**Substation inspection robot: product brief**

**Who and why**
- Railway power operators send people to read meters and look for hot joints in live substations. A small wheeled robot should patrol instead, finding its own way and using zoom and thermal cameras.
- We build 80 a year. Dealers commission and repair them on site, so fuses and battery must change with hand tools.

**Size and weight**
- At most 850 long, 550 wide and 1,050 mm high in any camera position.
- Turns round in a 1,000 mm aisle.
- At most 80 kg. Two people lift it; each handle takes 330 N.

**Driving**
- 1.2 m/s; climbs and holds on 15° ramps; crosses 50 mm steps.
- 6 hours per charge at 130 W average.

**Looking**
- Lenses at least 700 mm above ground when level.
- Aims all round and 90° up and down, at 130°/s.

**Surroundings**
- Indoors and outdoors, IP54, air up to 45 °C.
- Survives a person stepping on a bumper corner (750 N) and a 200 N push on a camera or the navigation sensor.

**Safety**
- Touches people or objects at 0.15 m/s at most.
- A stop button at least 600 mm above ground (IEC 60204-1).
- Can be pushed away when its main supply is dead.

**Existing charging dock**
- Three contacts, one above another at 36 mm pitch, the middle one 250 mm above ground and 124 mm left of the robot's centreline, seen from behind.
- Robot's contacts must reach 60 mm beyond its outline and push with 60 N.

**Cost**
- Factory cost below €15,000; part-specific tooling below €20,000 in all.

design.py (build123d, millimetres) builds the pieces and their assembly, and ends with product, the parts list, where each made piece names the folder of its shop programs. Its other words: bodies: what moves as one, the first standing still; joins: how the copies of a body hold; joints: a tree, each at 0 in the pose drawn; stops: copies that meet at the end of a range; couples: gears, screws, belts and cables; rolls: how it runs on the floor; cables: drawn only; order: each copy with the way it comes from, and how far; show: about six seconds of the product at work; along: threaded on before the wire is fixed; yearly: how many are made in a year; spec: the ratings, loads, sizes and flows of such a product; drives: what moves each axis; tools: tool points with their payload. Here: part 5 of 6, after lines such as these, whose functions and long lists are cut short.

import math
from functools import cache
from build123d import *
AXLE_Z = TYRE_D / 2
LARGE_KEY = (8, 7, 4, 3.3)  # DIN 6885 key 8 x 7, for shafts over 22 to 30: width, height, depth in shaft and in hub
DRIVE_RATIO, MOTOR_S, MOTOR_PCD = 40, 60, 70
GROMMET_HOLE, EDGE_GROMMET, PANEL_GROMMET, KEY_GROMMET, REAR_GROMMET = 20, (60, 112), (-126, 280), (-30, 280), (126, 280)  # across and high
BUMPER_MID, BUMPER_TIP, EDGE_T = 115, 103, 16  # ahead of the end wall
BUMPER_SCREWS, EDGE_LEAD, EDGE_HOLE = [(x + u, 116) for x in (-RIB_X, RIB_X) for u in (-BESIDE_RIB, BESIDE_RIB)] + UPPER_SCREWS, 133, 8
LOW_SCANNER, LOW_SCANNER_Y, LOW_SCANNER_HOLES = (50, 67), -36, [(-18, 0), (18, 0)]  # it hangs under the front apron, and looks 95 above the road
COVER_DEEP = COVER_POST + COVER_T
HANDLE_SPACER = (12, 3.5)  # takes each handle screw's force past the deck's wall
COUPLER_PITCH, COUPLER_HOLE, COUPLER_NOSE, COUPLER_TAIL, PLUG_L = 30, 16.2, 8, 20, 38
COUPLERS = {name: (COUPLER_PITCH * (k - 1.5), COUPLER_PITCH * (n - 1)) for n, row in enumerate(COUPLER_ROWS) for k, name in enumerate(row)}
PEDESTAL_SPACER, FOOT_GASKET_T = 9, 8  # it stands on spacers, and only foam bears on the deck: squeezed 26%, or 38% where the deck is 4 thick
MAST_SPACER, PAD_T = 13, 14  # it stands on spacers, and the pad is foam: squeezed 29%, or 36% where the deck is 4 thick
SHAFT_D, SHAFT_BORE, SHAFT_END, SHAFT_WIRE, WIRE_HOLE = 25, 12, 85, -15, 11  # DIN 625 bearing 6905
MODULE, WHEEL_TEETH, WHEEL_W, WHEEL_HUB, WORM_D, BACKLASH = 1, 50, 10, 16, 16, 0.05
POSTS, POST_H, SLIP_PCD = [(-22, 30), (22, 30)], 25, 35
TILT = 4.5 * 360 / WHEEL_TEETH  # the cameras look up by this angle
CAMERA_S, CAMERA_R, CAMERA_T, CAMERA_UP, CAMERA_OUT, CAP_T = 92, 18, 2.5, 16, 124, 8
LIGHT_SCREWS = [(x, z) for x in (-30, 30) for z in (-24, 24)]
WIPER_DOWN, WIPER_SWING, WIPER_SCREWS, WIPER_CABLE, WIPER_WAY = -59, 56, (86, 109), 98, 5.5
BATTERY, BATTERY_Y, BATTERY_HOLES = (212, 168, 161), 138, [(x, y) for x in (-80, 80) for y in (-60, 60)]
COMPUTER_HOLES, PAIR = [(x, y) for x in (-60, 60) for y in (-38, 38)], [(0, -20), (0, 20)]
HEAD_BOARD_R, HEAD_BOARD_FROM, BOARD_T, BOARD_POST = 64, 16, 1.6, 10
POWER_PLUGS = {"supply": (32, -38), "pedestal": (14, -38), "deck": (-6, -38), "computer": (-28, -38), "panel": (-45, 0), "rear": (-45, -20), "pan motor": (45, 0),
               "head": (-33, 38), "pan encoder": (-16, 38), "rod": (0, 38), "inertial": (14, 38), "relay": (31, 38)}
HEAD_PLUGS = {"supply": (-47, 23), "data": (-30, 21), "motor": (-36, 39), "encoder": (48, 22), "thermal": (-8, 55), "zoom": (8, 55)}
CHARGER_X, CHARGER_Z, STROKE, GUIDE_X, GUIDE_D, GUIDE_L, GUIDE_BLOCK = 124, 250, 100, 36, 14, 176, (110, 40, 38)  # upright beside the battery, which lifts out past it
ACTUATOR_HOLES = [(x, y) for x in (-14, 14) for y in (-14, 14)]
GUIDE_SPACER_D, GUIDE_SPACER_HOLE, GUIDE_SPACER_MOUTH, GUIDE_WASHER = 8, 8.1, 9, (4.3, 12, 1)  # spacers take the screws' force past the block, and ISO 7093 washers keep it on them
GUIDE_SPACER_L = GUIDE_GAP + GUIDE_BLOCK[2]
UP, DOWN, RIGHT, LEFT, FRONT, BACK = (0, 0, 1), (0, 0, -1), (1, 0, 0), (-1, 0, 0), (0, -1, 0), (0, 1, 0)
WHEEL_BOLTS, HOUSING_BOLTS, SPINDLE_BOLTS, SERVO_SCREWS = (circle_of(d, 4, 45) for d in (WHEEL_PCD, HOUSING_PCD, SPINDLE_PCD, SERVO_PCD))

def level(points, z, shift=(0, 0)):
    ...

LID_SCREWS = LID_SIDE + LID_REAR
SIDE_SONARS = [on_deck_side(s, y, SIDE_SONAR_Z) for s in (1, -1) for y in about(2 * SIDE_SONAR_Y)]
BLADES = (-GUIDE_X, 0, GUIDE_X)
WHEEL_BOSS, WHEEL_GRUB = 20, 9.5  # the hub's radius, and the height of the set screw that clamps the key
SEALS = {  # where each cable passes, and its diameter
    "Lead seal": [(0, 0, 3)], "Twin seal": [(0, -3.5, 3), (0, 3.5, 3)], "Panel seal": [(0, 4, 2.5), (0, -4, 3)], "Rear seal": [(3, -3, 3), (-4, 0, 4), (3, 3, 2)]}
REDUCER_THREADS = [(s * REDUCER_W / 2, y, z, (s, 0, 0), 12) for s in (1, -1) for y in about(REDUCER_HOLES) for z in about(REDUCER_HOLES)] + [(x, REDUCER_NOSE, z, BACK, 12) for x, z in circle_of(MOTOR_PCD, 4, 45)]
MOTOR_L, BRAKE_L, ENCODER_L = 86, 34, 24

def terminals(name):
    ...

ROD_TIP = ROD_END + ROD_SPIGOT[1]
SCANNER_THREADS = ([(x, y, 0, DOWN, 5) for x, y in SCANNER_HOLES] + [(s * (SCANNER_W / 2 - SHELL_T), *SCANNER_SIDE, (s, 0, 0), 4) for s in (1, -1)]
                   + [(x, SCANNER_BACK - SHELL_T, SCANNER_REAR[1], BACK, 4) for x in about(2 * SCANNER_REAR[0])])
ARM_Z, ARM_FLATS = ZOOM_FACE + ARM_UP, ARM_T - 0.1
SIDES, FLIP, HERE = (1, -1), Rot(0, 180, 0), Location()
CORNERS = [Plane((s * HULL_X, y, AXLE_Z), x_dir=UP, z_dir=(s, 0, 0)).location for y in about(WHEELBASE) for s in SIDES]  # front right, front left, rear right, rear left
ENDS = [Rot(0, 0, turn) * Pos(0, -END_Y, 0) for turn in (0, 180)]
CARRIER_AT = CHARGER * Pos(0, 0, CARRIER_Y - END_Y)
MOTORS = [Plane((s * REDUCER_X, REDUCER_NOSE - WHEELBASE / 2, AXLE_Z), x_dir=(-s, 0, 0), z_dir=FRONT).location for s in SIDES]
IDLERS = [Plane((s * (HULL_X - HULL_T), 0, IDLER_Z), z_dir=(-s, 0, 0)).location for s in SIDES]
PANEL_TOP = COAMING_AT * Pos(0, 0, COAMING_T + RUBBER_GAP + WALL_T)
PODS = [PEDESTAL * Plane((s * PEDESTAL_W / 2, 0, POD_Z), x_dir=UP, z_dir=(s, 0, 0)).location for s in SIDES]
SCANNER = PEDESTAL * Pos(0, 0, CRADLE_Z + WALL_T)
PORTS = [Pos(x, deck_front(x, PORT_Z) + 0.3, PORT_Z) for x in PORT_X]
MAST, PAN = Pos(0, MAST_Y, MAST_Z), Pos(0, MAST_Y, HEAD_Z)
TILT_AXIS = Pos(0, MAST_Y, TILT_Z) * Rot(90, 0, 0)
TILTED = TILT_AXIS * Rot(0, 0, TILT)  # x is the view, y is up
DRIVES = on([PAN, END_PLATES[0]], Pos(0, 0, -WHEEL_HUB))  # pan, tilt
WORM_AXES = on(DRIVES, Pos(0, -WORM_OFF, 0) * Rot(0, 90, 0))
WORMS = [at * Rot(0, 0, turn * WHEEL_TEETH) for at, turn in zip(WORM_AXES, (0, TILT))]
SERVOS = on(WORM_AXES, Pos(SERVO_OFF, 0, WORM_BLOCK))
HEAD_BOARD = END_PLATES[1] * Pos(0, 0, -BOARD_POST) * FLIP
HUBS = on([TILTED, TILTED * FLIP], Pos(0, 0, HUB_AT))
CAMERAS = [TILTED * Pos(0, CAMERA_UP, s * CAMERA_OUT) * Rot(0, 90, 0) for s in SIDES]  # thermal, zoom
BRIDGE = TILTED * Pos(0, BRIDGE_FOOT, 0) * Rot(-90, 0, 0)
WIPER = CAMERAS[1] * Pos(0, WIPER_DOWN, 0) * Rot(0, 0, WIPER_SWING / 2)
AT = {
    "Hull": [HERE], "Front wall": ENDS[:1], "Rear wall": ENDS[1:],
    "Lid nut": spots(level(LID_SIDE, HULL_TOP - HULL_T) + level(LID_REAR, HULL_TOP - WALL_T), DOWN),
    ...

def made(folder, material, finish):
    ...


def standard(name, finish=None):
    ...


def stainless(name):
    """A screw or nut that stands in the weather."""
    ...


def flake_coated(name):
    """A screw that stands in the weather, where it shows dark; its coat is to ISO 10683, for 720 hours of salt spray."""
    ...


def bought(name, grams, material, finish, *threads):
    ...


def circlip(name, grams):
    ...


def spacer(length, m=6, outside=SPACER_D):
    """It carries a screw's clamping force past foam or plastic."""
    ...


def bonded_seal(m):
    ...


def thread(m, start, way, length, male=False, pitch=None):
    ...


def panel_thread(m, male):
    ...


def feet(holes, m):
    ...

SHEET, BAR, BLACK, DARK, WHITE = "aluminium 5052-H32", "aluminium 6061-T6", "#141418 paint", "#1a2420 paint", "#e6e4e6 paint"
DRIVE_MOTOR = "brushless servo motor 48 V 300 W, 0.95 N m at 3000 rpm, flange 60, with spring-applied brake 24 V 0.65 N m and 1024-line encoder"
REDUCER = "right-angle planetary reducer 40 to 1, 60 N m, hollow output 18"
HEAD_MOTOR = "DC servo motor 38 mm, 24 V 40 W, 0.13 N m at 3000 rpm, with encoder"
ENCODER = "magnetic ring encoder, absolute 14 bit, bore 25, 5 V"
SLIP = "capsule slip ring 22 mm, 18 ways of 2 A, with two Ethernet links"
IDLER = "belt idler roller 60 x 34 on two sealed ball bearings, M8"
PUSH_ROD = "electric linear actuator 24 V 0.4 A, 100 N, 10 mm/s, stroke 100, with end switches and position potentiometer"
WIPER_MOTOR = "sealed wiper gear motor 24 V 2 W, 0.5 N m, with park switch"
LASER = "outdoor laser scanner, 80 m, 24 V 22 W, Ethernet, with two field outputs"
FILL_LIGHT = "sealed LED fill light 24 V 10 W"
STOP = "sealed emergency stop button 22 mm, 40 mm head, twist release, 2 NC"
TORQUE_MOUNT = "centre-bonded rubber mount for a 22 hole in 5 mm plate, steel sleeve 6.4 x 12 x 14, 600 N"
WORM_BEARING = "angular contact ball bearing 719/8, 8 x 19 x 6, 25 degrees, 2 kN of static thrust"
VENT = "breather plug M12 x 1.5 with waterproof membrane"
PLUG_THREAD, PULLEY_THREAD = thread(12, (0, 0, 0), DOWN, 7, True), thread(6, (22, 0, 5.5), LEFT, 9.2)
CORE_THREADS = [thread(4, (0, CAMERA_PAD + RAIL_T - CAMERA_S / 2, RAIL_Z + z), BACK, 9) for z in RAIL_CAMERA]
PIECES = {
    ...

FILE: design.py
    "Hatch screw": stainless("ISO7380 M5x12"),
    "Bumper": made("bumper", SHEET, BLACK),
    "Bumper beam": made("bumper_beam", SHEET, BLACK),
    "Bumper rib": made("bumper_rib", SHEET, BLACK),
    "Low scanner": bought("sealed safety laser scanner 50 x 50 x 67, IP67, 24 V 4 W, fields to 4 m, with two safe field outputs", 140, "PC", "#0c0c12 plastic", *[thread(4, p, DOWN, 9) for p in level(LOW_SCANNER_HOLES, 0)]),
    "Low scanner screw": stainless("ISO7380 M4x10"),
    "Safety edge": bought("safety edge: rubber switch strip 16 x 30, 470 long, two leads with end resistor", 210, "rubber EPDM", "#1c1c20 rubber"),
    "Edge bush": bought("split rubber bush, hole 8, for a lead of 3", 0.5, "rubber EPDM", "black rubber"),
    "Bumper screw": flake_coated("ISO7380 M6x12"),
    "Front cover": made("front_cover", "ASA", "#141418 plastic"),
    "Rear cover": made("rear_cover", "ASA", "#141418 plastic"),
    "Cover post": bought("male-female hexagon standoff M5 x 50 + 8, 8 across flats, brass", 22, "brass", "nickel", thread(5, (0, 0, 0), DOWN, 8, True), thread(5, (0, 0, 50), DOWN, 15)),
    "Cover screw": flake_coated("ISO7380 M5x12"),
    "Power button": bought("sealed push button 19 mm, momentary, 5 A, lit blue 24 V", 22, "stainless steel", "#5a5cf0 plastic", panel_thread(19, True)),
    "Power button nut": bought("panel nut M19 x 1", 4, "brass", "nickel", panel_thread(19, False)),
    "Cover stop": bought("sealed emergency stop button 16 mm, 29 mm head, twist release, 2 NC, IP65", 20, "PA6", "#a02830 plastic", panel_thread(16, True)),
    "Service socket": bought("sealed service socket M12, Ethernet, M16 panel thread", 18, "brass", "nickel", panel_thread(16, True)),
    "Small panel nut": bought("panel nut M16 x 1", 4, "brass", "nickel", panel_thread(16, False)),
    "Stop button": bought(STOP, 14, "PA6", "yellow plastic", panel_thread(22, True)),
    "Stop button head": bought(STOP, 14, "PA6", "red plastic"),
    "Stop button contacts": bought(STOP, 28, "PA6", "grey plastic"),
    "Main switch": bought("sealed key switch 22 mm, 2 positions, maintained, 1 NO, 10 A", 60, "zinc", "chrome", panel_thread(22, True)),
    "Release button": bought("sealed push button 22 mm, momentary, 1 NO, 5 A", 30, "stainless steel", "stainless steel", panel_thread(22, True)),
    "Large panel nut": bought("panel nut M22 x 1", 4, "brass", "nickel", panel_thread(22, False)),
    "Deck": made("deck", "ASA", "#f8703c plastic"),
    "Sonar pod": made("sonar_pod", "PA12", "black plastic"),
    "Finger cup": made("finger_cup", "PA12", "#f8703c paint"),
    "Front sonar": bought("sealed ultrasonic sensor 12 mm, 24 V 0.3 W, bus output", 4, "aluminium", "black paint"),
    "Side sonar": bought("sealed ultrasonic sensor M18, 24 V 0.4 W, bus output", 18, "PBT-GF30", "black plastic", panel_thread(18, True)),
    "Rear sonar": bought("sealed ultrasonic sensor M18, 24 V 0.4 W, bus output", 18, "PBT-GF30", "black plastic", panel_thread(18, True)),
    "Antenna": bought("sealed omnidirectional antenna 5.8 GHz, 16 x 80, M12 stem", 20, "ASA", "black plastic", panel_thread(12, True)),
    "Antenna nut": bought("panel nut M12 x 1", 3, "brass", "nickel", panel_thread(12, False)),
    "Sonar nut": bought("panel nut M18 x 1", 4, "brass", "nickel", panel_thread(18, False)),
    "Headlight": bought("sealed LED headlight 72 x 22, 24 V 3 W", 28, "PC", "white plastic"),
    "Handle": bought("bow handle 9 mm with feet, holes 120 apart for M5", 26, BAR, WHITE),
    "Handle spacer": spacer(HANDLE_SPACER[1], 5, HANDLE_SPACER[0]),
    "Handle screw": stainless("ISO7380 M5x16"),
    "Pedestal spacer": spacer(PEDESTAL_SPACER),
    "Mast spacer": spacer(MAST_SPACER),
    "Bearing housing": made("bearing_housing", BAR, "black anodised aluminium"),
    "Housing seal": standard("ORING 60x2", "black rubber"),
    "Housing screw": flake_coated("ISO4762 M6x20"),
    "Housing nut": standard("CLINCH M6"),
    "Axle bearing outer": standard("BEARING 6204"),
    "Axle bearing inner": standard("BEARING 6204"),
    "Axle spacer": made("axle_spacer", BAR, "aluminium"),
    "Housing circlip": circlip("bore circlip DIN 472 47 x 1.75, groove 49.5 x 1.85", 6.5),
    "Axle seal": bought("rotary shaft seal 25 x 47 x 7, type AS, nbr", 17, "rubber", "black rubber"),
    "Front axle": made("front_axle", "alloy steel 42CrMo4", "zinc steel"),
    "Rear axle": made("rear_axle", "alloy steel 42CrMo4", "zinc steel"),
    "Axle circlip": circlip("shaft circlip DIN 471 20 x 1.2, groove 19 x 1.3", 1.3),
    "Hub key": bought("parallel key DIN6885 A 6 x 6 x 18, steel C45", 4.7, "steel C45", "bright steel"),
    "Pulley key": bought("parallel key DIN6885 A 6 x 6 x 32, steel C45", 8.7, "steel C45", "bright steel"),
    "Reducer key": bought("parallel key DIN6885 A 6 x 6 x 32, steel C45", 8.7, "steel C45", "bright steel"),
    "Stub spacer": made("stub_spacer", "stainless steel 303", "stainless steel"),
    "Reducer plug": made("reducer_plug", BAR, "aluminium"),
    "Stub screw": standard("ISO4762 M6x30"),
    "Drive pulley": bought("timing pulley HTD 8M, 30 teeth, 30 mm belt, two flanges, bore 20, keyway", 400, BAR, "aluminium", PULLEY_THREAD),
    "Rear pulley": bought("timing pulley HTD 8M, 30 teeth, 30 mm belt, no flanges, bore 20, keyway", 370, BAR, "aluminium", PULLEY_THREAD),
    "Pulley set screw": standard("ISO4026 M6x10"),
    "Wheel hub": made("wheel_hub", "aluminium 7075-T6", "aluminium"),
    "Hub washer": bought("large washer 8.4 x 30 x 2.5, stainless", 13, "stainless steel 304", "stainless steel"),
    "Hub screw": stainless("ISO7380 M8x20"),
    "Rim": made("rim", "aluminium A356", "#d4d4da paint"),
    "Tyre": bought("solid microcellular tyre 310 x 62 for a 228 mm rim, 60 kg", 1000, "rubber NR", "#17171b rubber"),
    "Wheel bolt": stainless("ISO7380 M8x20"),
    "Drive belt": bought("timing belt round-tooth 8 mm, 30 wide, endless, 968 long, 121 teeth", 140, "rubber", "black rubber") | {"flexible": True},
    "Idler stud": bought(IDLER, 110, "steel", "zinc steel", thread(8, (0, 0, 0), UP, 16)),
    "Idler roller": bought(IDLER, 140, "PA6", "black plastic"),
    "Idler washer": bought("large washer 8.4 x 30 x 2.5, stainless", 13, "stainless steel 304", "stainless steel"),
    "Idler screw": flake_coated("ISO7380 M8x20"),
    "Reducer case": bought(REDUCER, 1300, "aluminium", "grey paint", *[thread(5, p[:3], -Vector(p[3]), p[4]) for p in REDUCER_THREADS]),
    "Reducer output": bought(REDUCER, 300, "steel", "steel"),
    "Reducer input": bought(REDUCER, 150, "steel", "steel"),
    "Drive motor": bought(DRIVE_MOTOR, 800, "aluminium", "black paint"),
    "Drive rotor": bought(DRIVE_MOTOR, 350, "steel", "steel"),
    "Drive brake": bought(DRIVE_MOTOR, 380, "steel", "zinc steel"),
    "Drive encoder": bought(DRIVE_MOTOR, 70, "PA6", "red plastic"),
    "Motor screw": standard("ISO4762 M5x16"),
    "Reducer bracket": made("reducer_bracket", SHEET, "aluminium"),
    "Bracket nut": standard("CLINCH M6"),
    "Bracket bolt": stainless("ISO7380 M6x16"),
    "Reducer screw": standard("ISO4017 M5x16"),
    "Torque arm": made("torque_arm", SHEET, "aluminium"),
    "Torque bush": bought(TORQUE_MOUNT, 5, "rubber NR", "black rubber"),
    "Torque sleeve": bought(TORQUE_MOUNT, 9, "steel", "zinc steel"),
    "Torque screw": standard("ISO4762 M6x25"),
    "Battery": bought("battery pack LiFePO4 48 V 20 Ah, 40 A, with protection board, charge gauge and current shunt on RS485, thermistor, heater, enable input, a fuse at each output, a diode at the charge port and a lifting strap", 10200, "ABS", "#2c62b0 plastic", *feet(BATTERY_HOLES, 6)),
    "Battery screw": stainless("ISO7380 M6x16"),
    "Contactor": bought("DC contactor 48 V 60 A, coil 24 V 3 W, with mirror contact and timed precharge resistor", 290, "PA6", "black plastic", *feet(PAIR, 4)),
    "Safety relay": bought("programmable two-channel safety relay 24 V 2 W, for stop button, safety edges and scanner fields, with contactor feedback, drive outputs and RS485", 210, "PA6", "yellow plastic", *feet(PAIR, 4)),
    "Inertial unit": bought("inertial measurement unit 24 V 1 W, RS485", 70, "aluminium", "orange paint", *feet(PAIR, 4)),
    "Release unit": bought("brake release unit: NiMH reserve battery 24 V 0.3 Ah with charger, fuse and two diode outputs of 0.5 A", 220, "ABS", "grey plastic", *feet(PAIR, 4)),
    "Release screw": standard("ISO7380 M4x10"),
    "Floor screw": stainless("ISO7380 M4x12"),
    **bonded_seal(4), **bonded_seal(5), **bonded_seal(6),
    "Belt guard": made("belt_guard", SHEET, "aluminium"),
    "Guard nut": standard("CLINCH M5"),
    "Guard screw": flake_coated("ISO7380 M5x12"),
    "Tray nut": standard("CLINCH M5"),
    "Tray bolt": standard("ISO7380 M5x8"),
    "Tray": made("tray", SHEET, "aluminium"),
    "Computer": bought("fanless embedded computer 24 V 25 W, with two CAN and three RS485 ports, audio amplifier and a five-port network switch with 24 V power over Ethernet", 850, "aluminium", "grey paint", *feet(COMPUTER_HOLES, 4)),
    "Converter": bought("DC converter 48 V to 24 V, 15 A", 340, "aluminium", "aluminium", *feet(PAIR, 4)),
    "Wheel driver": bought("brushless servo driver 48 V, 10 A, 20 A peak, CAN, with two-channel safe torque off, safe brake output, safe direction and two safely limited speeds", 270, "aluminium", "black paint", *feet(PAIR, 4)),
    "Tray screw": standard("ISO7380 M4x10"),
    "Board standoff": standard("STANDOFF M3x10"),
    "Power board": made("power_board", "FR4", "green plastic"),
    "Board screw": standard("ISO4762 M3x6"),
    "Guide block": made("guide_block", "acetal (POM)", "white plastic"),
    "Guide gasket": made("guide_gasket", "foam", "black rubber"),  # closed-cell EPDM
    "Tube wiper": bought("double-lip wiper seal 14 x 22 x 5, nbr", 2, "rubber", "black rubber"),
    "Rod wiper": bought("double-lip wiper seal 12 x 20 x 5, nbr", 2, "rubber", "black rubber"),
    "Push rod case": bought(PUSH_ROD, 230, "aluminium", "aluminium", *[thread(4, p, DOWN, 10) for p in level(ACTUATOR_HOLES, 0)]),
    "Push rod": bought(PUSH_ROD, 70, "stainless steel", "chrome", thread(6, (0, 0, ROD_TIP), DOWN, 16)),
    "Guide spacer": spacer(GUIDE_SPACER_L, 4, GUIDE_SPACER_D),
    "Guide washer": bought("large washer 4.3 x 12 x 1, stainless", 0.8, "stainless steel 304", "stainless steel"),
    "Guide screw": stainless("ISO4762 M4x50"),
    "Contact carrier": made("contact_carrier", "acetal (POM)", "black plastic"),
    "Guide tube": made("guide_tube", "stainless steel 304", "stainless steel"),
    "Plus bush": bought("rubber sealing insert 10 x 10, for one lead", 0.8, "rubber EPDM", "black rubber"),
    "Minus bush": bought("rubber sealing insert 10 x 10, for two leads", 0.8, "rubber EPDM", "black rubber"),
    "Rod washer": stainless("ISO7089 M6"),
    "Rod screw": stainless("ISO4762 M6x16"),
    "Contact blade": made("contact_blade", "copper", "nickel"),
    "Blade lug": bought("ring terminal M4, angled, for 2.5 mm2, 25 A", 1, "copper", "tin"),
    "Lug screw": stainless("ISO7380 M4x10"),
    "Lug nut": standard("ISO10511 M4", "stainless steel"),
    "Blade screw": stainless("TAPPING 2.9x9.5"),
    "Pedestal": made("pedestal", BAR, DARK),
    "Pedestal foot": made("pedestal_foot", SHEET, DARK),
    "Foot gasket": made("foot_gasket", "foam", "black rubber"),  # closed-cell EPDM
    "Pedestal bolt": stainless("ISO4762 M6x25"),
    "Status lamp": bought("dome signal lamp 56 mm, green LED 24 V 2 W, M22 stem", 55, "PC", "#48f070 plastic", panel_thread(22, True)),
    "Speaker pod": made("speaker_pod", "PA12", DARK),
    "Speaker": bought("weatherproof loudspeaker 50 x 16, 8 ohm, 3 W", 40, "steel", "black paint"),
    "Pod screw": flake_coated("ISO4762 M3x10"),
    "Pedestal gasket": made("pedestal_gasket", "foam", "black rubber"),  # closed-cell EPDM
    "Scanner cradle": made("scanner_cradle", SHEET, WHITE),
    "Cheek nut": bought("blind rivet nut M5, flat head, sheet 0.5-3, steel", 2, "zinc steel", "zinc steel", thread(5, (0, 0, -6.5), DOWN, 5.5)),
    "Cheek screw": stainless("ISO7380 M5x16"),
    "Scanner body": bought(LASER, 1300, "aluminium", "grey paint", *[thread(p[4], p[:3], -Vector(p[3]), 12) for p in SCANNER_THREADS]),
    "Scanner window": bought(LASER, 400, "PC", "#0c0c12 plastic"),
    "Scanner frame": made("scanner_frame", "PA12", WHITE),
    "Scanner hood": made("scanner_hood", "PA12", BLACK),
    "Scanner screw": stainless("ISO7380 M5x12"),
    "Shell screw": stainless("ISO7380 M4x10"),
    "Mast pad": made("mast_pad", "foam", "black rubber"),  # closed-cell EPDM
    "Mast foot": made("mast_foot", SHEET, WHITE),
    "Mast": made("mast", BAR, WHITE),
    "Mast flange": made("mast_flange", BAR, WHITE),
    "Flange gasket": made("flange_gasket", "rubber EPDM", "black rubber"),
    "Mast bolt": stainless("ISO4762 M6x30"),
    "Stem bush": bought("nylon cable bush 18 x 16 x 22", 1.2, "PA6", "white plastic"),
    "Radio box": made("radio_box", "PA12", WHITE),
    "Stem screw": stainless("ISO4762 M4x10"),
    "Wireless bridge": bought("wireless bridge module 5.8 GHz, 24 V 5 W over Ethernet, with an upright dipole and a socket for a second antenna", 90, "aluminium", "aluminium"),
    "Radio gasket": made("radio_gasket", "rubber EPDM", "black rubber"),
    "Radio lid": made("radio_lid", "PA12", WHITE),
    "Radio screw": stainless("TAPPING 2.9x9.5"),
    "Pan base": made("pan_base", BAR, WHITE),
    "Head bolt": flake_coated("ISO4762 M8x16"),
    "Pan bearing outer": bought("ball bearing 6908-2RS, 40 x 62 x 12", 70, "bearing steel 100Cr6", "steel"),
    "Pan bearing inner": bought("ball bearing 6908-2RS, 40 x 62 x 12", 42, "bearing steel 100Cr6", "steel"),
    "Pan spacer": made("pan_spacer", BAR, "aluminium"),
    "Spindle spacer": made("spindle_spacer", BAR, "aluminium"),
    "Pan base circlip": circlip("bore circlip DIN 472 62 x 2, groove 65 x 2.15", 12),
    "Pan seal": bought("rotary shaft seal 45 x 62 x 8, type AS, nbr", 22, "rubber", "black rubber"),
    "Pan spindle": made("pan_spindle", "stainless steel 303", "stainless steel"),
    "Spindle circlip": circlip("shaft circlip DIN 471 40 x 1.75, groove 37.5 x 1.85", 6),
    "Neck": made("neck", BAR, WHITE),
    "Neck seal": standard("ORING 72x2", "black rubber"),
    "Turret": made("turret", "aluminium A356", WHITE),
    "Turret vent": bought(VENT, 3, "PA6", "dark grey plastic", PLUG_THREAD),
    "Spindle screw": stainless("ISO4762 M5x20"),
    "Slip ring plate": made("slip_ring_plate", SHEET, "aluminium"),
    "Slip ring case": bought(SLIP, 25, "PC", "black plastic"),
    "Slip ring rotor": bought(SLIP, 15, "brass", "brass"),
    "Slip ring sleeve": bought("silicone sleeve 7.5 x 12.3 x 7", 0.5, "silicone", "red rubber"),
    "Slip ring screw": standard("ISO7380 M3x6"),
    "Worm wheel": bought("throated bronze worm wheel, module 1, 50 teeth, for a right-hand worm of 16 mm with one start, bore 25 H7, keyway 8 x 3.3 to DIN 6885, tapped M5 over it", 190, "phosphor bronze", "bronze",
                         thread(5, (WHEEL_BOSS, 0, WHEEL_GRUB), LEFT, WHEEL_BOSS - SHAFT_D / 2 - LARGE_KEY[3])),
    "Head key": bought("parallel key DIN6885 A 8 x 7 x 18, steel C45", 7.2, "steel C45", "bright steel"),
    "Wheel set screw": standard("ISO4026 M5x5"),
    "Camera key": bought("parallel key DIN6885 A 6 x 6 x 14, stainless", 3.6, "stainless steel 316", "stainless steel"),
    "Shaft circlip": circlip("shaft circlip DIN 471 25 x 1.2, groove 23.9 x 1.3", 1.9),
    "Worm housing": made("worm_housing", BAR, "aluminium"),
    "Drive screw": standard("ISO4762 M4x35"),
    "Drive dowel": standard("ISO2338 5x40"),
    "Worm": made("worm", "case-hardening steel 16MnCr5", "steel"),
    "Worm bearing outer": bought(WORM_BEARING, 4.5, "bearing steel 100Cr6", "steel"),
    "Worm bearing inner": bought(WORM_BEARING, 2.5, "bearing steel 100Cr6", "steel"),
    "Worm shim": bought("shim ring DIN 988 13 x 19 x 0.2", 0.2, "steel", "steel"),  # picked at assembly, so that the worm has no end float
    "Worm keeper": made("worm_keeper", SHEET, "aluminium"),
    "Servo plate": made("servo_plate", SHEET, "aluminium"),
    "Keeper screw": standard("ISO7380 M3x8"),
    "Head motor": bought(HEAD_MOTOR, 280, "steel", "black paint", *[thread(3, p, DOWN, 6.5) for p in level(SERVO_SCREWS, 0)]),
    "Head rotor": bought(HEAD_MOTOR, 110, "steel", "steel"),
    "Servo screw": standard("ISO7380 M3x8"),
    "Worm pulley": bought("timing pulley GT2, 44 teeth, 6 mm belt, no flanges, bore 8", 14, BAR, "aluminium", thread(4, (9, 0, 3.5), LEFT, 5)),
    "Worm set screw": standard("ISO4026 M4x5"),
    "Servo pulley": bought("timing pulley GT2, 16 teeth, 6 mm belt, bore 5", 3.3, BAR, "aluminium", thread(3, (6.5, 0, 3), LEFT, 4)),
    "Servo set screw": standard("ISO4026 M3x4"),
    "Head belt": bought("timing belt round-tooth 2 mm, 6 wide, endless, 158 long, 79 teeth", 1.5, "rubber", "black rubber") | {"flexible": True},
    "Encoder ring": bought(ENCODER, 35, "steel", "blackened steel", thread(3, (19, 0, 4), LEFT, 6.5)),
    "Ring set screw": standard("ISO4026 M3x5"),
    "Encoder reader": bought(ENCODER, 12, "PBT-GF30", "black plastic"),
    "Encoder post": bought("brass hexagon pillar M3 x 25 with stud", 5, "brass", "brass", thread(3, (0, 0, 0), DOWN, 6, True), thread(3, (0, 0, POST_H), DOWN, 9)),
    "Pan encoder screw": standard("ISO4762 M3x16"),
    "Tilt encoder screw": standard("ISO4762 M3x12"),
    "End plate": made("end_plate", BAR, WHITE),
    "Plate seal": standard("ORING 132x2.5", "black rubber"),
    "Plate screw": stainless("ISO7380 M4x12"),
    "Stop pin": stainless("ISO2338 5x20"),
    "Tilt bearing outer": bought("ball bearing 6905-2RS, 25 x 42 x 9", 27, "bearing steel 100Cr6", "steel"),
    "Tilt bearing inner": bought("ball bearing 6905-2RS, 25 x 42 x 9", 15, "bearing steel 100Cr6", "steel"),
    "Tilt seal": bought("rotary shaft seal 25 x 37 x 7, type AS, nbr", 9, "rubber", "black rubber"),
    "Tilt shaft": made("tilt_shaft", "stainless steel 303", "stainless steel"),
    "Shaft bush": bought("nylon cable bush 11 x 9 x 6.4", 0.2, "PA6", "white plastic"),
    "Head board": made("head_board", "FR4", "blue plastic"),
    "Head board post": bought("brass hexagon pillar M3 x 10 with stud", 2, "brass", "brass", thread(3, (0, 0, 0), DOWN, 6, True), thread(3, (0, 0, BOARD_POST), DOWN, 8)),
    "Camera hub": made("camera_hub", BAR, WHITE),
    "Hub seal": standard("ORING 22x2", "black rubber"),
    "Hub set screw": stainless("ISO4026 M5x20"),
    "Camera hub screw": stainless("ISO10642 M4x10"),
    "Thermal tube": made("thermal_tube", "aluminium 6063-T6", WHITE),
    "Zoom tube": made("zoom_tube", "aluminium 6063-T6", WHITE),
    "Thermal cap": made("thermal_cap", BAR, WHITE),
    "Zoom cap": made("zoom_cap", BAR, WHITE),
    "Rear cap": made("rear_cap", BAR, WHITE),
    "Cap gasket": made("cap_gasket", "rubber EPDM", "black rubber"),
    "Cap screw": stainless("ISO4762 M3x12"),
    "Thermal window": bought("germanium window 48 x 3, hard carbon coat", 29, "glass", "#24242c plastic"),
    "Zoom window": bought("coated glass window 70 x 3", 29, "glass", "#30343c glass"),
    "Window ring": made("window_ring", "silicone", "black rubber"),
    "Microphone": bought("sealed outdoor microphone 9.7 mm, 2 V", 0.7, "aluminium", "black paint"),
    "Breather": bought("breather plug M12 x 1.5 with desiccant", 4, "PA6", "grey plastic", PLUG_THREAD),
    "Light gland": bought("sealed cable gland M12 x 1.5, cable 3 to 6.5 mm", 4, "PA6", "grey plastic", PLUG_THREAD),
    "Camera rail": made("camera_rail", BAR, "aluminium"),
    "Thermal camera": bought("thermal camera core 640 x 480 with 25 mm lens, 24 V 3 W, Ethernet", 190, "aluminium", "black paint", *CORE_THREADS),
    "Zoom camera": bought("30 x zoom camera block 1080p, 24 V 5 W, Ethernet, with switched outputs", 300, "aluminium", "black paint", *CORE_THREADS),
    "Heater": bought("clear ITO heating film 58 mm, 24 V 5 W, with thermostat and thermal fuse", 1.5, "PET", "clear"),
    "Core screw": standard("ISO10642 M4x12"),
    "Rail screw": stainless("ISO7380 M4x10"),
    "Thermal shield": made("thermal_shield", SHEET, WHITE),
    "Zoom shield": made("zoom_shield", SHEET, WHITE),
    "Shield screw": stainless("ISO7380 M4x6"),
    "Bridge": made("bridge", SHEET, WHITE),
    "Bridge screw": stainless("ISO7380 M4x10"),
    "Fill light": bought(FILL_LIGHT, 300, "aluminium", WHITE, *[thread(4, p, UP, 9) for p in level(LIGHT_SCREWS, 0)]),
    "Fill light glass": bought(FILL_LIGHT, 12, "glass", "clear"),
    "Light screw": stainless("ISO7380 M4x10"),
    "Wiper bush": bought("rubber cable bush 5.5 x 2 x 6", 0.1, "rubber EPDM", "black rubber"),
    "Wiper motor": bought(WIPER_MOTOR, 75, "PA6-GF30", "#c8c8cc plastic"),
    "Wiper shaft": bought(WIPER_MOTOR, 6, "stainless steel", "stainless steel", thread(3, (0, 0, ARM_Z + ARM_FLATS), DOWN, 7 + ARM_FLATS)),
    "Wiper arm": made("wiper_arm", "stainless spring steel 301", "stainless steel"),
    "Wiper blade": bought("wiper blade 54 long, steel backed, with a rocking saddle", 2, "silicone", "black rubber"),
    "Arm screw": stainless("ISO7380 M3x6"),
    "Wiper screw": stainless("ISO4762 M4x25"),
}


def every(*names):
    return [f"{name}-{k + 1}" for name in names for k in range(len(AT[name]))]


def share(k, of, *names):
    """The copies that belong to the k-th of several like units."""
    return [copy for name in names for n in [len(AT[name]) // of] for copy in every(name)[k * n:(k + 1) * n]]


def place(copy):
    name, _, number = copy.rpartition("-")
    return AT[name][int(number) - 1]

def point(frame, x=0, y=0, z=0):
    return [round(v, 2) for v in (frame * Pos(x, y, z)).position]


def heading(frame, way=UP):
    return [round(v, 4) + 0.0 for v in (frame * Pos(way)).position - frame.position]


WHEELS = ["front right wheel", "front left wheel", "rear right wheel", "rear left wheel"]
AXLES, PULLEYS = every("Front axle", "Rear axle"), every("Drive pulley", "Rear pulley")
BODIES = {"frame": ["Hull-1"]}
JOINTS, COUPLES = [], []


def hinge(name, parent, frame, copies, **more):
    BODIES[name] = copies
    JOINTS.append({"name": name, "type": "hinge", "on": parent, "moves": name, "at": point(frame), "axis": heading(frame), **more})


for k, wheel in enumerate(WHEELS):
    hinge(wheel, "frame", Pos(CORNERS[k].position) * Rot(0, 90, 0), [AXLES[k], PULLEYS[k]] + (share(k, 2, "Reducer key", "Reducer output", "Stub spacer", "Reducer plug", "Stub screw") if k < 2 else []) + share(
        k, 4, "Axle bearing inner", "Axle spacer", "Axle circlip", "Hub key", "Pulley key", "Pulley set screw", "Wheel hub", "Hub washer", "Hub screw", "Rim", "Tyre", "Wheel bolt"))
for k, side in enumerate(("right", "left")):
    hinge(f"{side} motor", "frame", MOTORS[k], share(k, 2, "Drive rotor", "Reducer input"))
    hinge(f"{side} idler", "frame", IDLERS[k], share(k, 2, "Idler roller"))
    COUPLES += [{"follows": f"{side} motor", "drive": WHEELS[k], "ratio": DRIVE_RATIO, "between": share(k, 2, "Reducer input", "Reducer output"), "unit": True},
                {"follows": WHEELS[k + 2], "drive": WHEELS[k], "between": [PULLEYS[k + 2], PULLEYS[k]], "belt": f"Drive belt-{k + 1}"},
                {"follows": f"{side} idler", "drive": WHEELS[k], "between": [f"Idler roller-{k + 1}", PULLEYS[k]], "belt": f"Drive belt-{k + 1}", "crossed": True}]
hinge("pan", "frame", PAN, every(
    "Turret", "Pan spindle", "Pan bearing inner", "Spindle circlip", "Neck", "Spindle screw", "Slip ring rotor", "End plate", "Plate seal", "Plate screw", "Tilt bearing outer", "Tilt seal",
    "Spindle spacer", "Neck seal", "Turret vent", "Slip ring sleeve", "Stop pin",
    "Head board", "Head board post", "Tilt encoder screw") + ["Worm wheel-1", "Wheel set screw-1", "Head key-1", "Shaft circlip-1", "Encoder ring-1", "Ring set screw-1", "Board screw-5", "Board screw-6"] + share(
    1, 2, "Worm housing", "Drive screw", "Drive dowel", "Worm bearing outer", "Worm shim", "Worm keeper", "Servo plate", "Keeper screw", "Head motor", "Servo screw", "Head belt", "Encoder reader", "Encoder post"))
hinge("tilt", "pan", TILT_AXIS, every(
    "Tilt shaft", "Shaft bush", "Tilt bearing inner", "Camera hub", "Hub seal", "Hub set screw", "Camera hub screw", "Thermal tube", "Zoom tube", "Thermal cap", "Zoom cap", "Rear cap", "Cap gasket", "Cap screw",
    "Thermal window", "Zoom window", "Microphone", "Breather", "Light gland", "Camera rail", "Thermal camera", "Zoom camera", "Heater", "Core screw", "Rail screw", "Thermal shield", "Zoom shield",
    "Shield screw", "Bridge", "Bridge screw", "Fill light", "Fill light glass", "Light screw", "Wiper bush", "Wiper motor", "Wiper screw", "Window ring", "Camera key") + every("Shaft circlip")[1:]
    + ["Worm wheel-2", "Wheel set screw-2", "Head key-2", "Encoder ring-2", "Ring set screw-2"], range=[-90 - TILT, 90 - TILT])
for k, (axis, parent) in enumerate((("pan", "frame"), ("tilt", "pan"))):
    hinge(f"{axis} worm", parent, WORM_AXES[k], share(k, 2, "Worm", "Worm bearing inner", "Worm pulley", "Worm set screw"))
    hinge(f"{axis} motor", parent, SERVOS[k], share(k, 2, "Head rotor", "Servo pulley", "Servo set screw"))
    COUPLES += [{"follows": f"{axis} worm", "drive": axis, "ratio": -WHEEL_TEETH, "between": share(k, 2, "Worm", "Worm wheel")},
                {"follows": f"{axis} motor", "drive": f"{axis} worm", "between": share(k, 2, "Servo pulley", "Worm pulley"), "belt": f"Head belt-{k + 1}"}]
hinge("wiper", "tilt", WIPER * Pos(0, 0, ARM_Z), every("Wiper shaft", "Wiper arm", "Wiper blade", "Arm screw"), range=[-WIPER_SWING, 0])
BODIES["charger"] = every("Push rod", "Contact carrier", "Guide tube", "Plus bush", "Minus bush", "Rod washer", "Rod screw", "Contact blade", "Blade screw", "Blade lug", "Lug screw", "Lug nut")
JOINTS.append({"name": "charger", "type": "slide", "on": "frame", "moves": "charger", "at": point(CARRIER_AT), "axis": BACK, "range": [0, STROKE]})


def joined(kind, copies, hosts):
    """Joins the copies to the hosts, in equal shares."""
    return [[copy, hosts[k * len(hosts) // len(copies)], kind] for k, copy in enumerate(copies)]


WALLS = every("Front wall", "Rear wall")
FRONT_SEALS, REAR_SEALS = ["Twin seal-1", "Panel seal-1"], ["Lead seal-1", "Twin seal-2", "Rear seal-1"]
JOINS = [
    *joined("weld", WALLS, ["Hull-1"]), ["Deck frame-1", "Top plate-1", "weld"], ["Pedestal foot-1", "Pedestal-1", "weld"], *joined("weld", every("Mast foot", "Mast flange"), ["Mast-1"]),  # TIG
    *joined("weld", every("Lid pillar"), ["Deck frame-1"]), *joined("weld", every("Rear lid pillar", "Coaming"), ["Top plate-1"]),
    *joined("weld", every("Bumper beam"), every("Bumper")), *joined("weld", every("Bumper rib"), every("Bumper")), *joined("weld", every("Bumper rib"), every("Bumper beam")),
    # clinch nuts and standoffs lock into the sheet, which flows into their undercut
    *joined("press", every("Lid nut")[:4] + every("Housing nut"), ["Hull-1"]), *joined("press", every("Lid nut")[4:], WALLS[1:]),
    *joined("press", every("Bumper nut"), WALLS), *joined("press", every("Post nut"), WALLS), *joined("press", every("Frame nut", "Handle nut", "Hatch nut"), ["Deck frame-1"]),
    *joined("press", every("Bracket nut"), every("Reducer bracket")), *joined("press", every("Board standoff"), ["Tray-1"]),
    *joined("press", every("Guard nut"), every("Belt guard")), *joined("press", every("Tray nut"), every("Belt guard")[::-1]),
    *joined("crimp", every("Cheek nut"), ["Pedestal-1"]),  # their necks fold to a collar behind the wall
    # grommets are buttoned into their holes
    *joined("press", FRONT_SEALS, WALLS[:1]), *joined("press", REAR_SEALS, WALLS[1:]), *joined("press", every("Edge bush"), every("Bumper beam")),
    *joined("press", every("Torque bush"), every("Torque arm")), *joined("press", every("Tube wiper", "Rod wiper"), ["Guide block-1"]),
    *joined("press", every("Axle seal"), every("Bearing housing")), *joined("press", every("Axle bearing inner"), AXLES),
    *joined("press", every("Tyre"), every("Rim")),  # a tyre is stretched over the flange and grips the rim's seat
    *joined("press", every("Guide tube"), ["Contact carrier-1"]), *joined("press", every("Plus bush", "Minus bush"), every("Guide tube")),
    *joined("press", every("Pan bearing outer", "Pan seal"), ["Pan base-1"]),
    *joined("press", every("Tilt bearing outer"), every("End plate")), *joined("press", every("Tilt seal"), every("End plate")),
    *joined("press", every("Drive dowel"), ["Pan base-1", "End plate-1"]), *joined("press", every("Stop pin"), every("End plate")),
    *joined("press", ["Pan spindle-1", "Slip ring rotor-1"], ["Slip ring sleeve-1"]), ["Shaft bush-1", "Tilt shaft-1", "glue"],
    *joined("press", every("Worm bearing inner"), every("Worm")),
    *joined("glue", every("Safety edge"), every("Bumper")), *joined("glue", every("Sonar pod", "Headlight", "Finger cup"), ["Deck-1"]), *joined("glue", every("Front sonar"), every("Sonar pod")),
    *joined("glue", every("Speaker"), every("Speaker pod")), ["Wireless bridge-1", "Radio box-1", "glue"], *joined("glue", every("Thermal window", "Microphone"), ["Thermal cap-1"]),
    ["Window ring-1", "Zoom cap-1", "glue"], *joined("glue", ["Window ring-1", "Heater-1"], ["Zoom window-1"]), ["Wiper blade-1", "Wiper arm-1", "glue"],
    ["Stem bush-1", "Mast foot-1", "glue"], ["Wiper bush-1", "Zoom tube-1", "glue"],
]


# ---- Order of assembly
def put(copies, way, travel):
    return [{"put": copies, "from": list(way), "travel": travel}]


def fit(copies, travel=None, way=UP):
    """Each copy comes in along its own axis, a screw by its length; those with the same way go in one step."""
    steps = {}
    for copy in copies:
        steps.setdefault((tuple(heading(place(copy), way)), travel or int(PIECES[copy.rpartition("-")[0]]["bought"].split()[1].split("x")[-1].split(".")[0]) + 2), []).append(copy)
    return [{"put": same, "from": list(along), "travel": far} for (along, far), same in steps.items()]


def lowered(copies, lift=0):
    """They come down past the hull's lips, then go outward; half of them lie on each side."""
    return [{"put": [c for c in copies if s * place(c).position.X > 0], "path": [[0, 0, lift]] * bool(lift) + [[-40 * s, 0, 0], [0, 0, 240]]} for s in SIDES]


def looped(belts):
    return [{"put": belts, "in_place": "wound"}]  # a belt is hooked over its flanged pulley, then slid on to the plain one while its idler or motor is slack


def in_turn(copies, travel, way=UP):
    return [step for copy in copies for step in fit([copy], travel, way)]


def group(name, steps, way=None, travel=None, path=None):
    return [{"group": name, "steps": steps}, {"put": ["@" + name], **({"path": path} if path else {"from": list(way), "travel": travel})}]


def first(*copies):
    return [{"put": list(copies)}]


def bearing(name, k, travel, way=UP):
    return fit([f"{name} outer-{k}", f"{name} inner-{k}"], travel, way)


def axle_unit(k):
    mine = lambda *names: share(k, 4, *names)
    shaft = first(AXLES[k]) + bearing("Axle bearing", 2 * k + 2, 155, DOWN) + fit(mine("Axle spacer"), 140, DOWN) + bearing("Axle bearing", 2 * k + 1, 130, DOWN) + fit(mine("Axle circlip"), 115, DOWN)
    steps = (first(*mine("Bearing housing")) + group(f"shaft {k + 1}", shaft, heading(CORNERS[k]), 170) + fit(mine("Housing circlip"), 40) + fit(mine("Axle seal"), 35, DOWN)
             + fit(mine("Housing seal"), 125, DOWN))
    return group(f"axle {k + 1}", steps, heading(CORNERS[k]), 130)


def wheel_drive(k):
    mine = lambda *names: share(k, 2, *names)
    steps = (first(*mine("Reducer case", "Reducer output", "Reducer input")) + fit(mine("Drive motor", "Drive rotor", "Drive brake", "Drive encoder"), 35, DOWN) + fit(mine("Motor screw"))
             + group(f"torque arm {k + 1}", first(*mine("Torque arm")) + fit(mine("Torque bush", "Torque sleeve"), 15), (SIDES[k], 0, 0), 20) + fit(mine("Reducer screw"))
             + group(f"bracket {k + 1}", first(*mine("Reducer bracket")) + in_turn(mine("Bracket nut"), 5), DOWN, 40) + fit(mine("Torque screw")))
    return group(f"wheel drive {k + 1}", steps, path=[[-58 * SIDES[k], 0, 0], [0, 0, 260]])


def worm_drive(k):
    """What goes on a pan base or end plate once the shaft stands in it."""
    mine, frame = lambda *names: share(k, 2, *names), DRIVES[k]
    block = (first(*mine("Worm housing")) + group(f"worm {k + 1}", first(*mine("Worm")) + bearing("Worm bearing", 2 * k + 1, 10, DOWN) + bearing("Worm bearing", 2 * k + 2, 30), heading(WORMS[k]), 55)
             + fit(mine("Worm shim")[:1], 5, DOWN) + fit(mine("Worm shim")[1:], 25) + fit(mine("Worm keeper"), 5, DOWN) + fit(mine("Servo plate"), 25) + fit(mine("Keeper screw")) + fit(mine("Worm pulley"), 20) + fit(mine("Worm set screw")))
    slip_ring = fit(["Slip ring sleeve-1"], 10, DOWN) + put(["Slip ring plate-1"], BACK, 45) + fit(every("Pan encoder screw")) + fit(every("Slip ring case", "Slip ring rotor"), 15, DOWN) + fit(every("Slip ring screw"))
    return (fit([f"Encoder ring-{k + 1}"], 10 + 100 * k, DOWN) + fit(mine("Ring set screw"))
            + group(f"worm block {k + 1}", block, heading(frame, FRONT), 60) + fit(mine("Drive dowel")) + fit(mine("Drive screw"))
            + fit(mine("Encoder post"), 8) + fit(mine("Encoder reader"), 30, BACK) + (fit(every("Tilt encoder screw")) if k else slip_ring)
            + fit(mine("Head motor", "Head rotor"), 25, DOWN) + fit(mine("Servo screw")) + fit(mine("Servo pulley"), 20) + fit(mine("Servo set screw")) + looped(mine("Head belt")))


def capped(n, copy):
    return fit([f"Cap gasket-{n + 1}"], 5) + fit([copy], 10) + fit(share(n, 4, "Cap screw"))


def camera(k, kind):
    """Its lead comes through the shaft with bare crimp contacts; their housing is clipped on and plugged in before the rear cap closes the tube."""
    mine, view = lambda *names: share(k, 2, *names), heading(CAMERAS[k])
    steps = (first(f"{kind} tube-1") + fit(mine("Hub seal"), 8, DOWN) + put(mine("Camera hub"), heading(HUBS[k], DOWN), 10) + fit(mine("Camera hub screw"))
             + group(f"{kind} core", first(f"{kind} camera-1") + fit(mine("Camera rail"), 5, DOWN) + fit(mine("Core screw")), view, 135) + fit(mine("Rail screw")))
    steps += capped(k, f"{kind} cap-1")
    if kind == "Thermal":
        steps += fit(["Thermal window-1"], 5) + fit(["Microphone-1"], 10)
    else:
        steps += fit(["Window ring-1"], 6) + group("heated window", first("Zoom window-1") + fit(["Heater-1"], 5, DOWN), view, 6)
        steps += (fit(["Wiper bush-1"], 8) + put(every("Wiper motor", "Wiper shaft"), heading(CAMERAS[k], FRONT), 10) + fit(every("Wiper screw"))
                  + group("wiper arm", first("Wiper arm-1") + fit(["Wiper blade-1"], 5, DOWN), view, 10) + fit(["Arm screw-1"]))
    steps += fit([f"{kind} shield-1"], 35, BACK) + fit(mine("Shield screw"))
    return group(f"{kind} camera", steps, heading(HUBS[k]), 25) + fit(mine("Hub set screw")) + capped(k + 2, f"Rear cap-{k + 1}") + fit(["Light gland-1" if k else "Breather-1"], 10)


def panel_parts(*pairs):
    return [step for parts, nut in pairs for step in fit(parts, 45) + fit([nut], 40)]


def bonded(m):
    return [list(unit) for unit in zip(every(f"Seal ring M{m}"), every(f"Seal lip M{m}"))]


def seals_on(units, travel):
    return [step for unit in units for step in fit(unit, travel)]


def lid_screw(screw, seal):
    """The seal is pushed on to the screw first, and its lip keeps it there."""
    return group(f"sealed {screw}", first(screw) + fit(seal, 115, DOWN), UP, 130)


def belt_guard(k):
    steps = first(f"Belt guard-{k + 1}") + fit(share(k, 2, "Guard nut") + share(1 - k, 2, "Tray nut"), 5) + (fit(["Release unit-1"], 10) + fit(every("Release screw"))) * k
    return group(f"guard {k + 1}", steps, path=[[-40 * SIDES[k], 0, 0], [0, 0, 140]])


def bumper(k):
    mine = lambda *names: share(k, 2, *names)
    steps = first(*mine("Bumper")) + fit(mine("Bumper beam"), 30, DOWN) + put(mine("Bumper rib"), DOWN, 70) + (fit(["Low scanner-1"], 10, DOWN) + fit(every("Low scanner screw"))) * (not k)
    return group(f"bumper {k + 1}", steps, heading(ENDS[k], FRONT), 20)


HULL_STEPS = (first("Hull-1") + fit(every("Lid nut")[:4] + every("Housing nut"), 5)
              + [step for k in (0, 1) for step in group(f"wall {k + 1}", first(WALLS[k]) + fit(every("Lid nut")[4:] * k + share(k, 2, "Bumper nut", "Post nut"), 5), heading(ENDS[k], FRONT), 40)]
              + fit(FRONT_SEALS + REAR_SEALS + ["Vent plug-1", "Drain plug-1"], 8) + fit(["Vent nut-1"], 8))
DRIVE_STEPS = ([step for k in range(4) for step in axle_unit(k)] + fit(every("Housing screw")) + lowered(every("Pulley key"), 8) + in_turn(PULLEYS[:2], 108, DOWN)
               + fit(PULLEYS[2:], 50, DOWN) + fit(every("Pulley set screw")) + looped(every("Drive belt"))
               + [step for k in (0, 1) for step in fit(share(k, 2, "Idler stud", "Idler roller"), 60)] + fit(every("Idler washer"), 5) + fit(every("Idler screw"))
               + [{"put": [f"Stub spacer-{k + 1}"], "path": [[-62 * SIDES[k], 0, 0], [0, 0, 260]]} for k in (0, 1)] + fit(every("Reducer key"), 8) + wheel_drive(0) + wheel_drive(1) + in_turn(every("Reducer plug"), 17, DOWN) + in_turn(every("Stub screw"), 32)
               + seals_on(bonded(4) + bonded(6)[:-len(LID_SCREWS)], 3) + fit(every("Bracket bolt"))
               + belt_guard(0) + belt_guard(1) + seals_on(bonded(5), 3) + fit(every("Guard screw")))
TRAY_STEPS = (first("Tray-1") + fit(every("Board standoff"), 12, DOWN) + fit(every("Computer", "Safety relay", "Wheel driver", "Power board"), 20) + fit(every("Tray screw") + every("Board screw")[:4]))
# What lies on the floor is wired before the tray covers it, and its leads rise through the tray's notch; all other sockets look up into the open hull.
SUPPLY_STEPS = ([{"put": ["Converter-1"], "path": [[0, 45, 0], [0, 0, 250]]}] + fit(every("Contactor", "Inertial unit"), 250) + fit(every("Floor screw"))
                + group("tray", TRAY_STEPS, UP, 130) + fit(every("Tray bolt")))
CHARGER_STEPS = ([{"put": every("Push rod case", "Push rod"), "path": [[0, -97, 0], [-40, 0, 0], [0, 0, 110]]}] + fit(["Guide gasket-1"], 70)
                 + group("guide", first("Guide block-1") + fit(every("Tube wiper", "Rod wiper"), 8, DOWN), BACK, 70)
                 + fit(every("Guide spacer"), 45) + [step for washer, screw in zip(every("Guide washer"), every("Guide screw")) for step in fit([washer], 5) + fit([screw])]
                 + group("carrier", first("Contact carrier-1") + fit(every("Guide tube"), 20, DOWN) + fit(every("Plus bush", "Minus bush"), 12, DOWN), BACK, GUIDE_L)
                 + fit(["Rod washer-1"], 30) + fit(every("Rod screw"), 40)
                 + [step for k in range(len(BLADES)) for step in group(f"blade {k + 1}", first(f"Contact blade-{k + 1}") + fit([f"Lug screw-{k + 1}"]) + fit([f"Blade lug-{k + 1}"], 10, DOWN)
                                                                       + fit([f"Lug nut-{k + 1}"], 10), BACK, 15)] + fit(every("Blade screw")))
BATTERY_STEPS = fit(["Battery-1"], 250) + fit(every("Battery screw"))
COVER_STEPS = (bumper(0) + bumper(1) + fit(every("Bumper screw")) + fit(every("Safety edge"), 20, FRONT) + fit(every("Cover post"), 10)
               + [{"put": [bush], "path": [[10 * v for v in heading(place(bush))], [0, 0, -70]]} for bush in every("Edge bush")]
               + group("front cover", first("Front cover-1") + panel_parts((["Power button-1"], "Power button nut-1"), (["Cover stop-1"], "Small panel nut-1")), FRONT, 60)
               + group("rear cover", first("Rear cover-1") + panel_parts((["Release button-1"], "Large panel nut-1"), (["Main switch-1"], "Large panel nut-2"), (["Service socket-1"], "Small panel nut-2"),
                                                                 (["Cover stop-2"], "Small panel nut-3"))
                       + fit(every("Rear sonar"), 30) + fit(every("Sonar nut")[4:], 25), BACK, 115) + fit(every("Cover screw")))
WHEEL_STEPS = (fit(every("Hub key"), 8) + fit(every("Wheel hub"), 35) + fit(every("Hub washer"), 5) + fit(every("Hub screw"))
               + [step for k in range(4) for step in group(f"wheel {k + 1}", first(f"Rim-{k + 1}") + fit([f"Tyre-{k + 1}"], 75, DOWN), heading(CORNERS[k]), 80)] + fit(every("Wheel bolt")))
DECK_STEPS = (first("Top plate-1") + fit(["Coaming-1"], 10) + group("deck frame", first("Deck frame-1") + fit(every("Frame nut", "Handle nut", "Hatch nut"), 5), UP, 20) + fit(every("Lid pillar", "Rear lid pillar"), 20)
              + group("deck", first("Deck-1") + put(every("Sonar pod"), FRONT, 40) + fit(every("Front sonar"), 30) + fit(every("Headlight", "Side sonar", "Antenna"), 30) + fit(every("Sonar nut")[:4] + ["Antenna nut-1"], 25), UP, 120)
              + fit(every("Finger cup"), 25) + fit(every("Handle spacer"), 5) + fit(every("Handle"), 10) + fit(every("Handle screw")) + fit(every("Pedestal spacer"), 10) + fit(["Foot gasket-1"], 10))
PEDESTAL_STEPS = (group("pedestal", first("Pedestal-1") + fit(["Pedestal foot-1"], 10, DOWN) + fit(every("Cheek nut"), 14) + panel_parts((["Status lamp-1"], "Large panel nut-3"))
                        + [step for k in (0, 1) for step in group(f"pod {k + 1}", first(f"Speaker pod-{k + 1}") + fit([f"Speaker-{k + 1}"], 25, DOWN), heading(PODS[k]), 10)] + fit(every("Pod screw")), UP, 20)
                  + fit(every("Pedestal bolt")) + fit(every("Stop button", "Stop button head"), 20) + fit(["Large panel nut-4"], 15) + fit(["Stop button contacts-1"], 5, DOWN) + fit(["Pedestal gasket-1"], 10)
                  + group("scanner", first(*every("Scanner body", "Scanner window")) + fit(["Scanner cradle-1"], 15, DOWN) + fit(every("Scanner screw")) + put(["Scanner frame-1"], FRONT, 90)
                          + put(["Scanner hood-1"], BACK, 45) + fit(every("Shell screw")), UP, 70) + fit(every("Cheek screw")))
MAST_STEPS = (fit(every("Mast spacer"), 15) + fit(["Mast pad-1"], 20) + group("mast", first("Mast foot-1") + fit(["Mast-1"], 10) + fit(["Mast flange-1"], 10), UP, 20) + fit(every("Mast bolt"))
              + fit(["Stem bush-1"], 25) + put(["Radio box-1"], RIGHT, 60) + fit(every("Stem screw")) + fit(["Vent plug-2"], 8) + fit(["Vent nut-2"], 8)
              + fit(["Wireless bridge-1"], 45) + fit(["Radio gasket-1"], 10) + fit(["Radio lid-1"], 10) + fit(every("Radio screw")) + fit(["Flange gasket-1"], 10))


def end_plate(k):
    return first(f"End plate-{k + 1}") + fit([f"Tilt seal-{k + 1}"], 20) + bearing("Tilt bearing", k + 1, 12, DOWN) + fit([f"Plate seal-{k + 1}"], 8, DOWN) + fit(share(k, 2, "Stop pin"), 10)


PAN_STEPS = (first("Pan base-1") + bearing("Pan bearing", 1, 70) + fit(["Pan spacer-1", "Spindle spacer-1"], 55) + bearing("Pan bearing", 2, 30) + fit(["Pan base circlip-1"], 18) + fit(["Pan seal-1"], 12, DOWN)
             + group("turret", first("Neck-1") + fit(["Neck seal-1"], 5) + fit(["Turret-1"], 10) + fit(["Turret vent-1"], 8) + fit(["Pan spindle-1"], 55, DOWN) + fit(every("Spindle screw")), UP, 110) + fit(["Spindle circlip-1"], 40, DOWN)
             + fit(["Head key-1"], 8) + fit(["Worm wheel-1"], 35, DOWN) + fit(["Wheel set screw-1"]) + fit(["Shaft circlip-1"], 15, DOWN) + worm_drive(0))
TILT_STEPS = (group("tilt drive", end_plate(0) + group("tilt shaft", first("Tilt shaft-1") + fit(["Shaft circlip-2"], 65) + fit(["Head key-2"], 8) + fit(["Worm wheel-2"], 65) + fit(["Wheel set screw-2"]), BACK, 45)
                    + worm_drive(1) + fit(["Shaft bush-1"], 8) + fit(["Shaft circlip-3"], 45, DOWN), FRONT, 140)
              + group("board plate", end_plate(1) + fit(every("Head board post"), 8) + fit(["Head board-1"], 10) + fit(every("Board screw")[4:]), BACK, 55) + fit(every("Plate screw"))
              + fit(every("Camera key"), 6) + camera(0, "Thermal") + camera(1, "Zoom")
              + group("bridge", first("Bridge-1") + fit(every("Fill light", "Fill light glass"), 10) + fit(every("Light screw")), heading(BRIDGE), 30) + fit(every("Bridge screw")))
HEAD_STEPS = group("head", PAN_STEPS + TILT_STEPS, UP, 100) + [{"put": [bolt], "path": [[0, 0, 18], [150 * s, 0, 0]]} for bolt, s in zip(every("Head bolt"), (1, 1, -1, -1))]
# The leads of deck, pedestal, mast and radio drop through open holes with their plugs on, and are drawn to the hatch. Those of the hull are lifted out through it,
# and plugged on to the connector plate's underside before that is let down on its coaming.
HATCH_STEPS = (fit(["Coaming gasket-1"], 110) + group("connectors", first("Connector plate-1") + fit(every("Network coupler", "Loom coupler"), 25) + in_turn(every("Coupler nut"), 20), UP, 130)
               + fit(every("Coaming screw"), 130) + fit(every("Network plug", "Loom plug"), 130) + fit(["Hatch-1"], 10) + fit(every("Hatch screw")))
# In service, hatch and connector plate come out and the fuses lie open in their clips, with the lid in place. For the battery, the hull's plugs are pulled there too:
# no lead then ties the lid, which comes off by six screws and four handles, and weighs half once the head is unplugged and lifted off.
# The screws of lid, hatch and connector plate go in with anti-seize paste, all others with thread locker, and the idlers' studs with a sealant that stays soft; none is listed as a join
# Both worms run in synthetic worm-gear grease, and tray, guards and hull meet in thermal paste
ORDER = (HULL_STEPS + DRIVE_STEPS + CHARGER_STEPS + SUPPLY_STEPS + COVER_STEPS + WHEEL_STEPS + BATTERY_STEPS + fit(["Hull gasket-1"], 8) + fit(every("Lid spacer"), 8)
         + group("lid", DECK_STEPS + PEDESTAL_STEPS + MAST_STEPS + HEAD_STEPS, UP, 40)
         + [step for screw, seal in zip(every("Lid screw", "Rear lid screw"), bonded(6)[-len(LID_SCREWS):]) for step in lid_screw(screw, seal)] + HATCH_STEPS)


# ---- Cables
def lead(d, finish, *corners):
    """A cable from corner to corner, with bends of 3.4 diameters; a name among the corners is the body that holds those after it."""
    body, bodies, points = "frame", [], []
    for corner in corners:
        if isinstance(corner, str):
            body = corner
        else:
            bodies.append(body)
            points.append(Vector(*corner))
    ways = [(b - a).normalized() for a, b in zip(points, points[1:])]
    through = []
    for body, p, a, b in zip(bodies, points, ways[:1] + ways, ways + ways[-1:]):
        back = 3.4 * d * math.tan(math.radians(a.get_angle(b)) / 2)
        through += [(body, p - a * back, a), (body, p + b * back, b)] if back > 0.2 else [(body, p, a)]
    return {"d": d, "finish": finish, "through": [[body, [round(v, 2) for v in p], [round(v, 3) for v in way]] for body, p, way in through]}


def socket(name, k, copy=0):
    return point(AT[name][copy], *terminals(name)[k])


def plug(name, aside=0, along=0):
    return point(AT["Power board"][0], POWER_PLUGS[name][0] + aside, POWER_PLUGS[name][1] + along, BOARD_T)


def head_plug(name, out=0):
    return point(HEAD_BOARD, *HEAD_PLUGS[name], BOARD_T + out)


def rise(p, z):
    """A point, and the corner straight over or under it."""
    return [p, (p[0], p[1], z)]


def drop(p, z):
    return rise(p, z)[::-1]


def upright(x, y, z0, z1):
    return [(x, y, z0), (x, y, z1)]


def hop(d, finish, a, b, z):
    return lead(d, finish, *rise(a, z), *drop(b, z))


def run(frame, *corners):
    return [point(frame, *corner) for corner in corners]


SCANNER_SOCKET = point(SCANNER, 0, 0, -8)[2]
PLUS, MINUS, MOTOR, FEED, SIGNAL, NETWORK, SAFETY, EARTH = (f"{colour} rubber" for colour in ("red", "black", "orange", "#303034", "grey", "#2c78c8", "yellow", "green"))


RELEASE_WAYS = [[(-133, 49, 262), (-96, 49, 240), (-96, 49, 195), (80, 49, 195)], [(-123, 43, 262), (-80, 43, 232), (-80, 43, 195)]]


def side_leads(k):
    """Supply, motor, encoder, bus, safety and brake release leads of one side; those that go under the tray pass its edges."""
    s, driver = SIDES[k], [socket("Wheel driver", n, k) for n in range(5)][::SIDES[k]]
    return [lead(4, PLUS, *rise(socket("Contactor", 2 - k), 181), *upright(42 * s, 21, 181, 266), *drop(driver[0], 266)),
            hop(4, MINUS, socket("Battery", 5 - k), driver[1], (272, 297)[k]),
            lead(6, MOTOR, *rise(driver[2], 283), *upright(33 * s, 38, 283, 190), *drop(point(MOTORS[k], MOTOR_S / 2 + 6, -9 * s, 12 - MOTOR_L), 190)),
            lead(4, SIGNAL, *rise(driver[3], 294), *drop(point(MOTORS[k], MOTOR_S / 2 + 2, -7 * s, -MOTOR_L - BRAKE_L - 12), 294)),
            hop(4, SIGNAL, driver[4], socket("Computer", 9 - 9 * k), (288, 274)[k]),
            hop(3, SAFETY, socket("Wheel driver", 5, k), socket("Safety relay", 2 + 2 * k), 294),
            lead(2, FEED, *rise(socket("Release unit", k ^ 1), 262), *RELEASE_WAYS[k], *drop((80 * s, 0, AXLE_Z + MOTOR_S / 2), 195))]


def through_wall(seal, k, outside, inside, copy=0):
    """The k-th way through a cable seal in an end wall, from so far outside to so far inside."""
    u, v, _ = SEALS[seal][k]
    return run(AT[seal][copy], (u, v, outside), (u, v, -inside))


def under(name):
    return point(PANEL_TOP, *COUPLERS[name], 4 - COUPLER_TAIL)


def over(name, z, aside=0):
    """From a plug on the connector plate up to z."""
    return rise(point(PANEL_TOP, COUPLERS[name][0] + aside, COUPLERS[name][1], COUPLER_NOSE + PLUG_L), z)


def from_hull(d, finish, name, start):
    """From a socket on the tray to the connector plate's underside."""
    return lead(d, finish, *rise(start, start[2] + 19), *drop(under(name), 305))


def up_tower(name, y, at, top, z=410, aside=0):
    """From the connector plate along under the deck, and up the tower that stands at y."""
    return over(name, z, aside) + upright(at[0], y + at[1], z, top)


def edge_lead(k):
    return run(ENDS[k], (EDGE_GROMMET[0], -BUMPER_MID, EDGE_LEAD), (EDGE_GROMMET[0], -85, EDGE_LEAD)) + through_wall(("Twin seal", "Lead seal")[k], 0, 55, 17)


def panel_lead(k, at, deep):
    """From the back of a part in the front cover to the inside of the hull."""
    return run(ENDS[0], (at[0], deep - COVER_DEEP, at[1]), (at[0], deep + 6 - COVER_DEEP, at[1])) + through_wall("Panel seal", k, 9, 25)


def charge_lead(d, finish, start, tube, aside, *rest):
    """From a blade's lug along a guide tube, then in a loop that follows the stroke."""
    x, _, z = point(CARRIER_AT, *tube)
    return lead(d, finish, "charger", *start, (x, 116, z), "frame", (x + aside, 116, z), (x + aside, 205, z), *rest)


def front_sonar(k, aside):
    return run(PORTS[k], (aside, 24, 7.6), (aside, 40, 7.6))


def side_sonar(k, aside):
    return run(SIDE_SONARS[k], (aside, 0, -18), (aside, 0, -46))


def camera_lead(k, name):
    """From the head board in a free loop to the tilt shaft's cross hole, and along its bore."""
    s, hole = SIDES[k], SHAFT_WIRE + 2 * SIDES[k]
    fixed = lead(3, FEED, "pan", head_plug(name), head_plug(name, 36))
    turning = lead(3, FEED, "tilt", *run(TILTED, (0, 16, hole), (0, 0, hole)), *run(CAMERAS[k], (s * 30, -CAMERA_UP, 0), (s * 8, 2 - 10 * k, -9), (s * 8, 2 - 10 * k, 16 - 6 * k)))
    return fixed | {"through": fixed["through"] + turning["through"]}
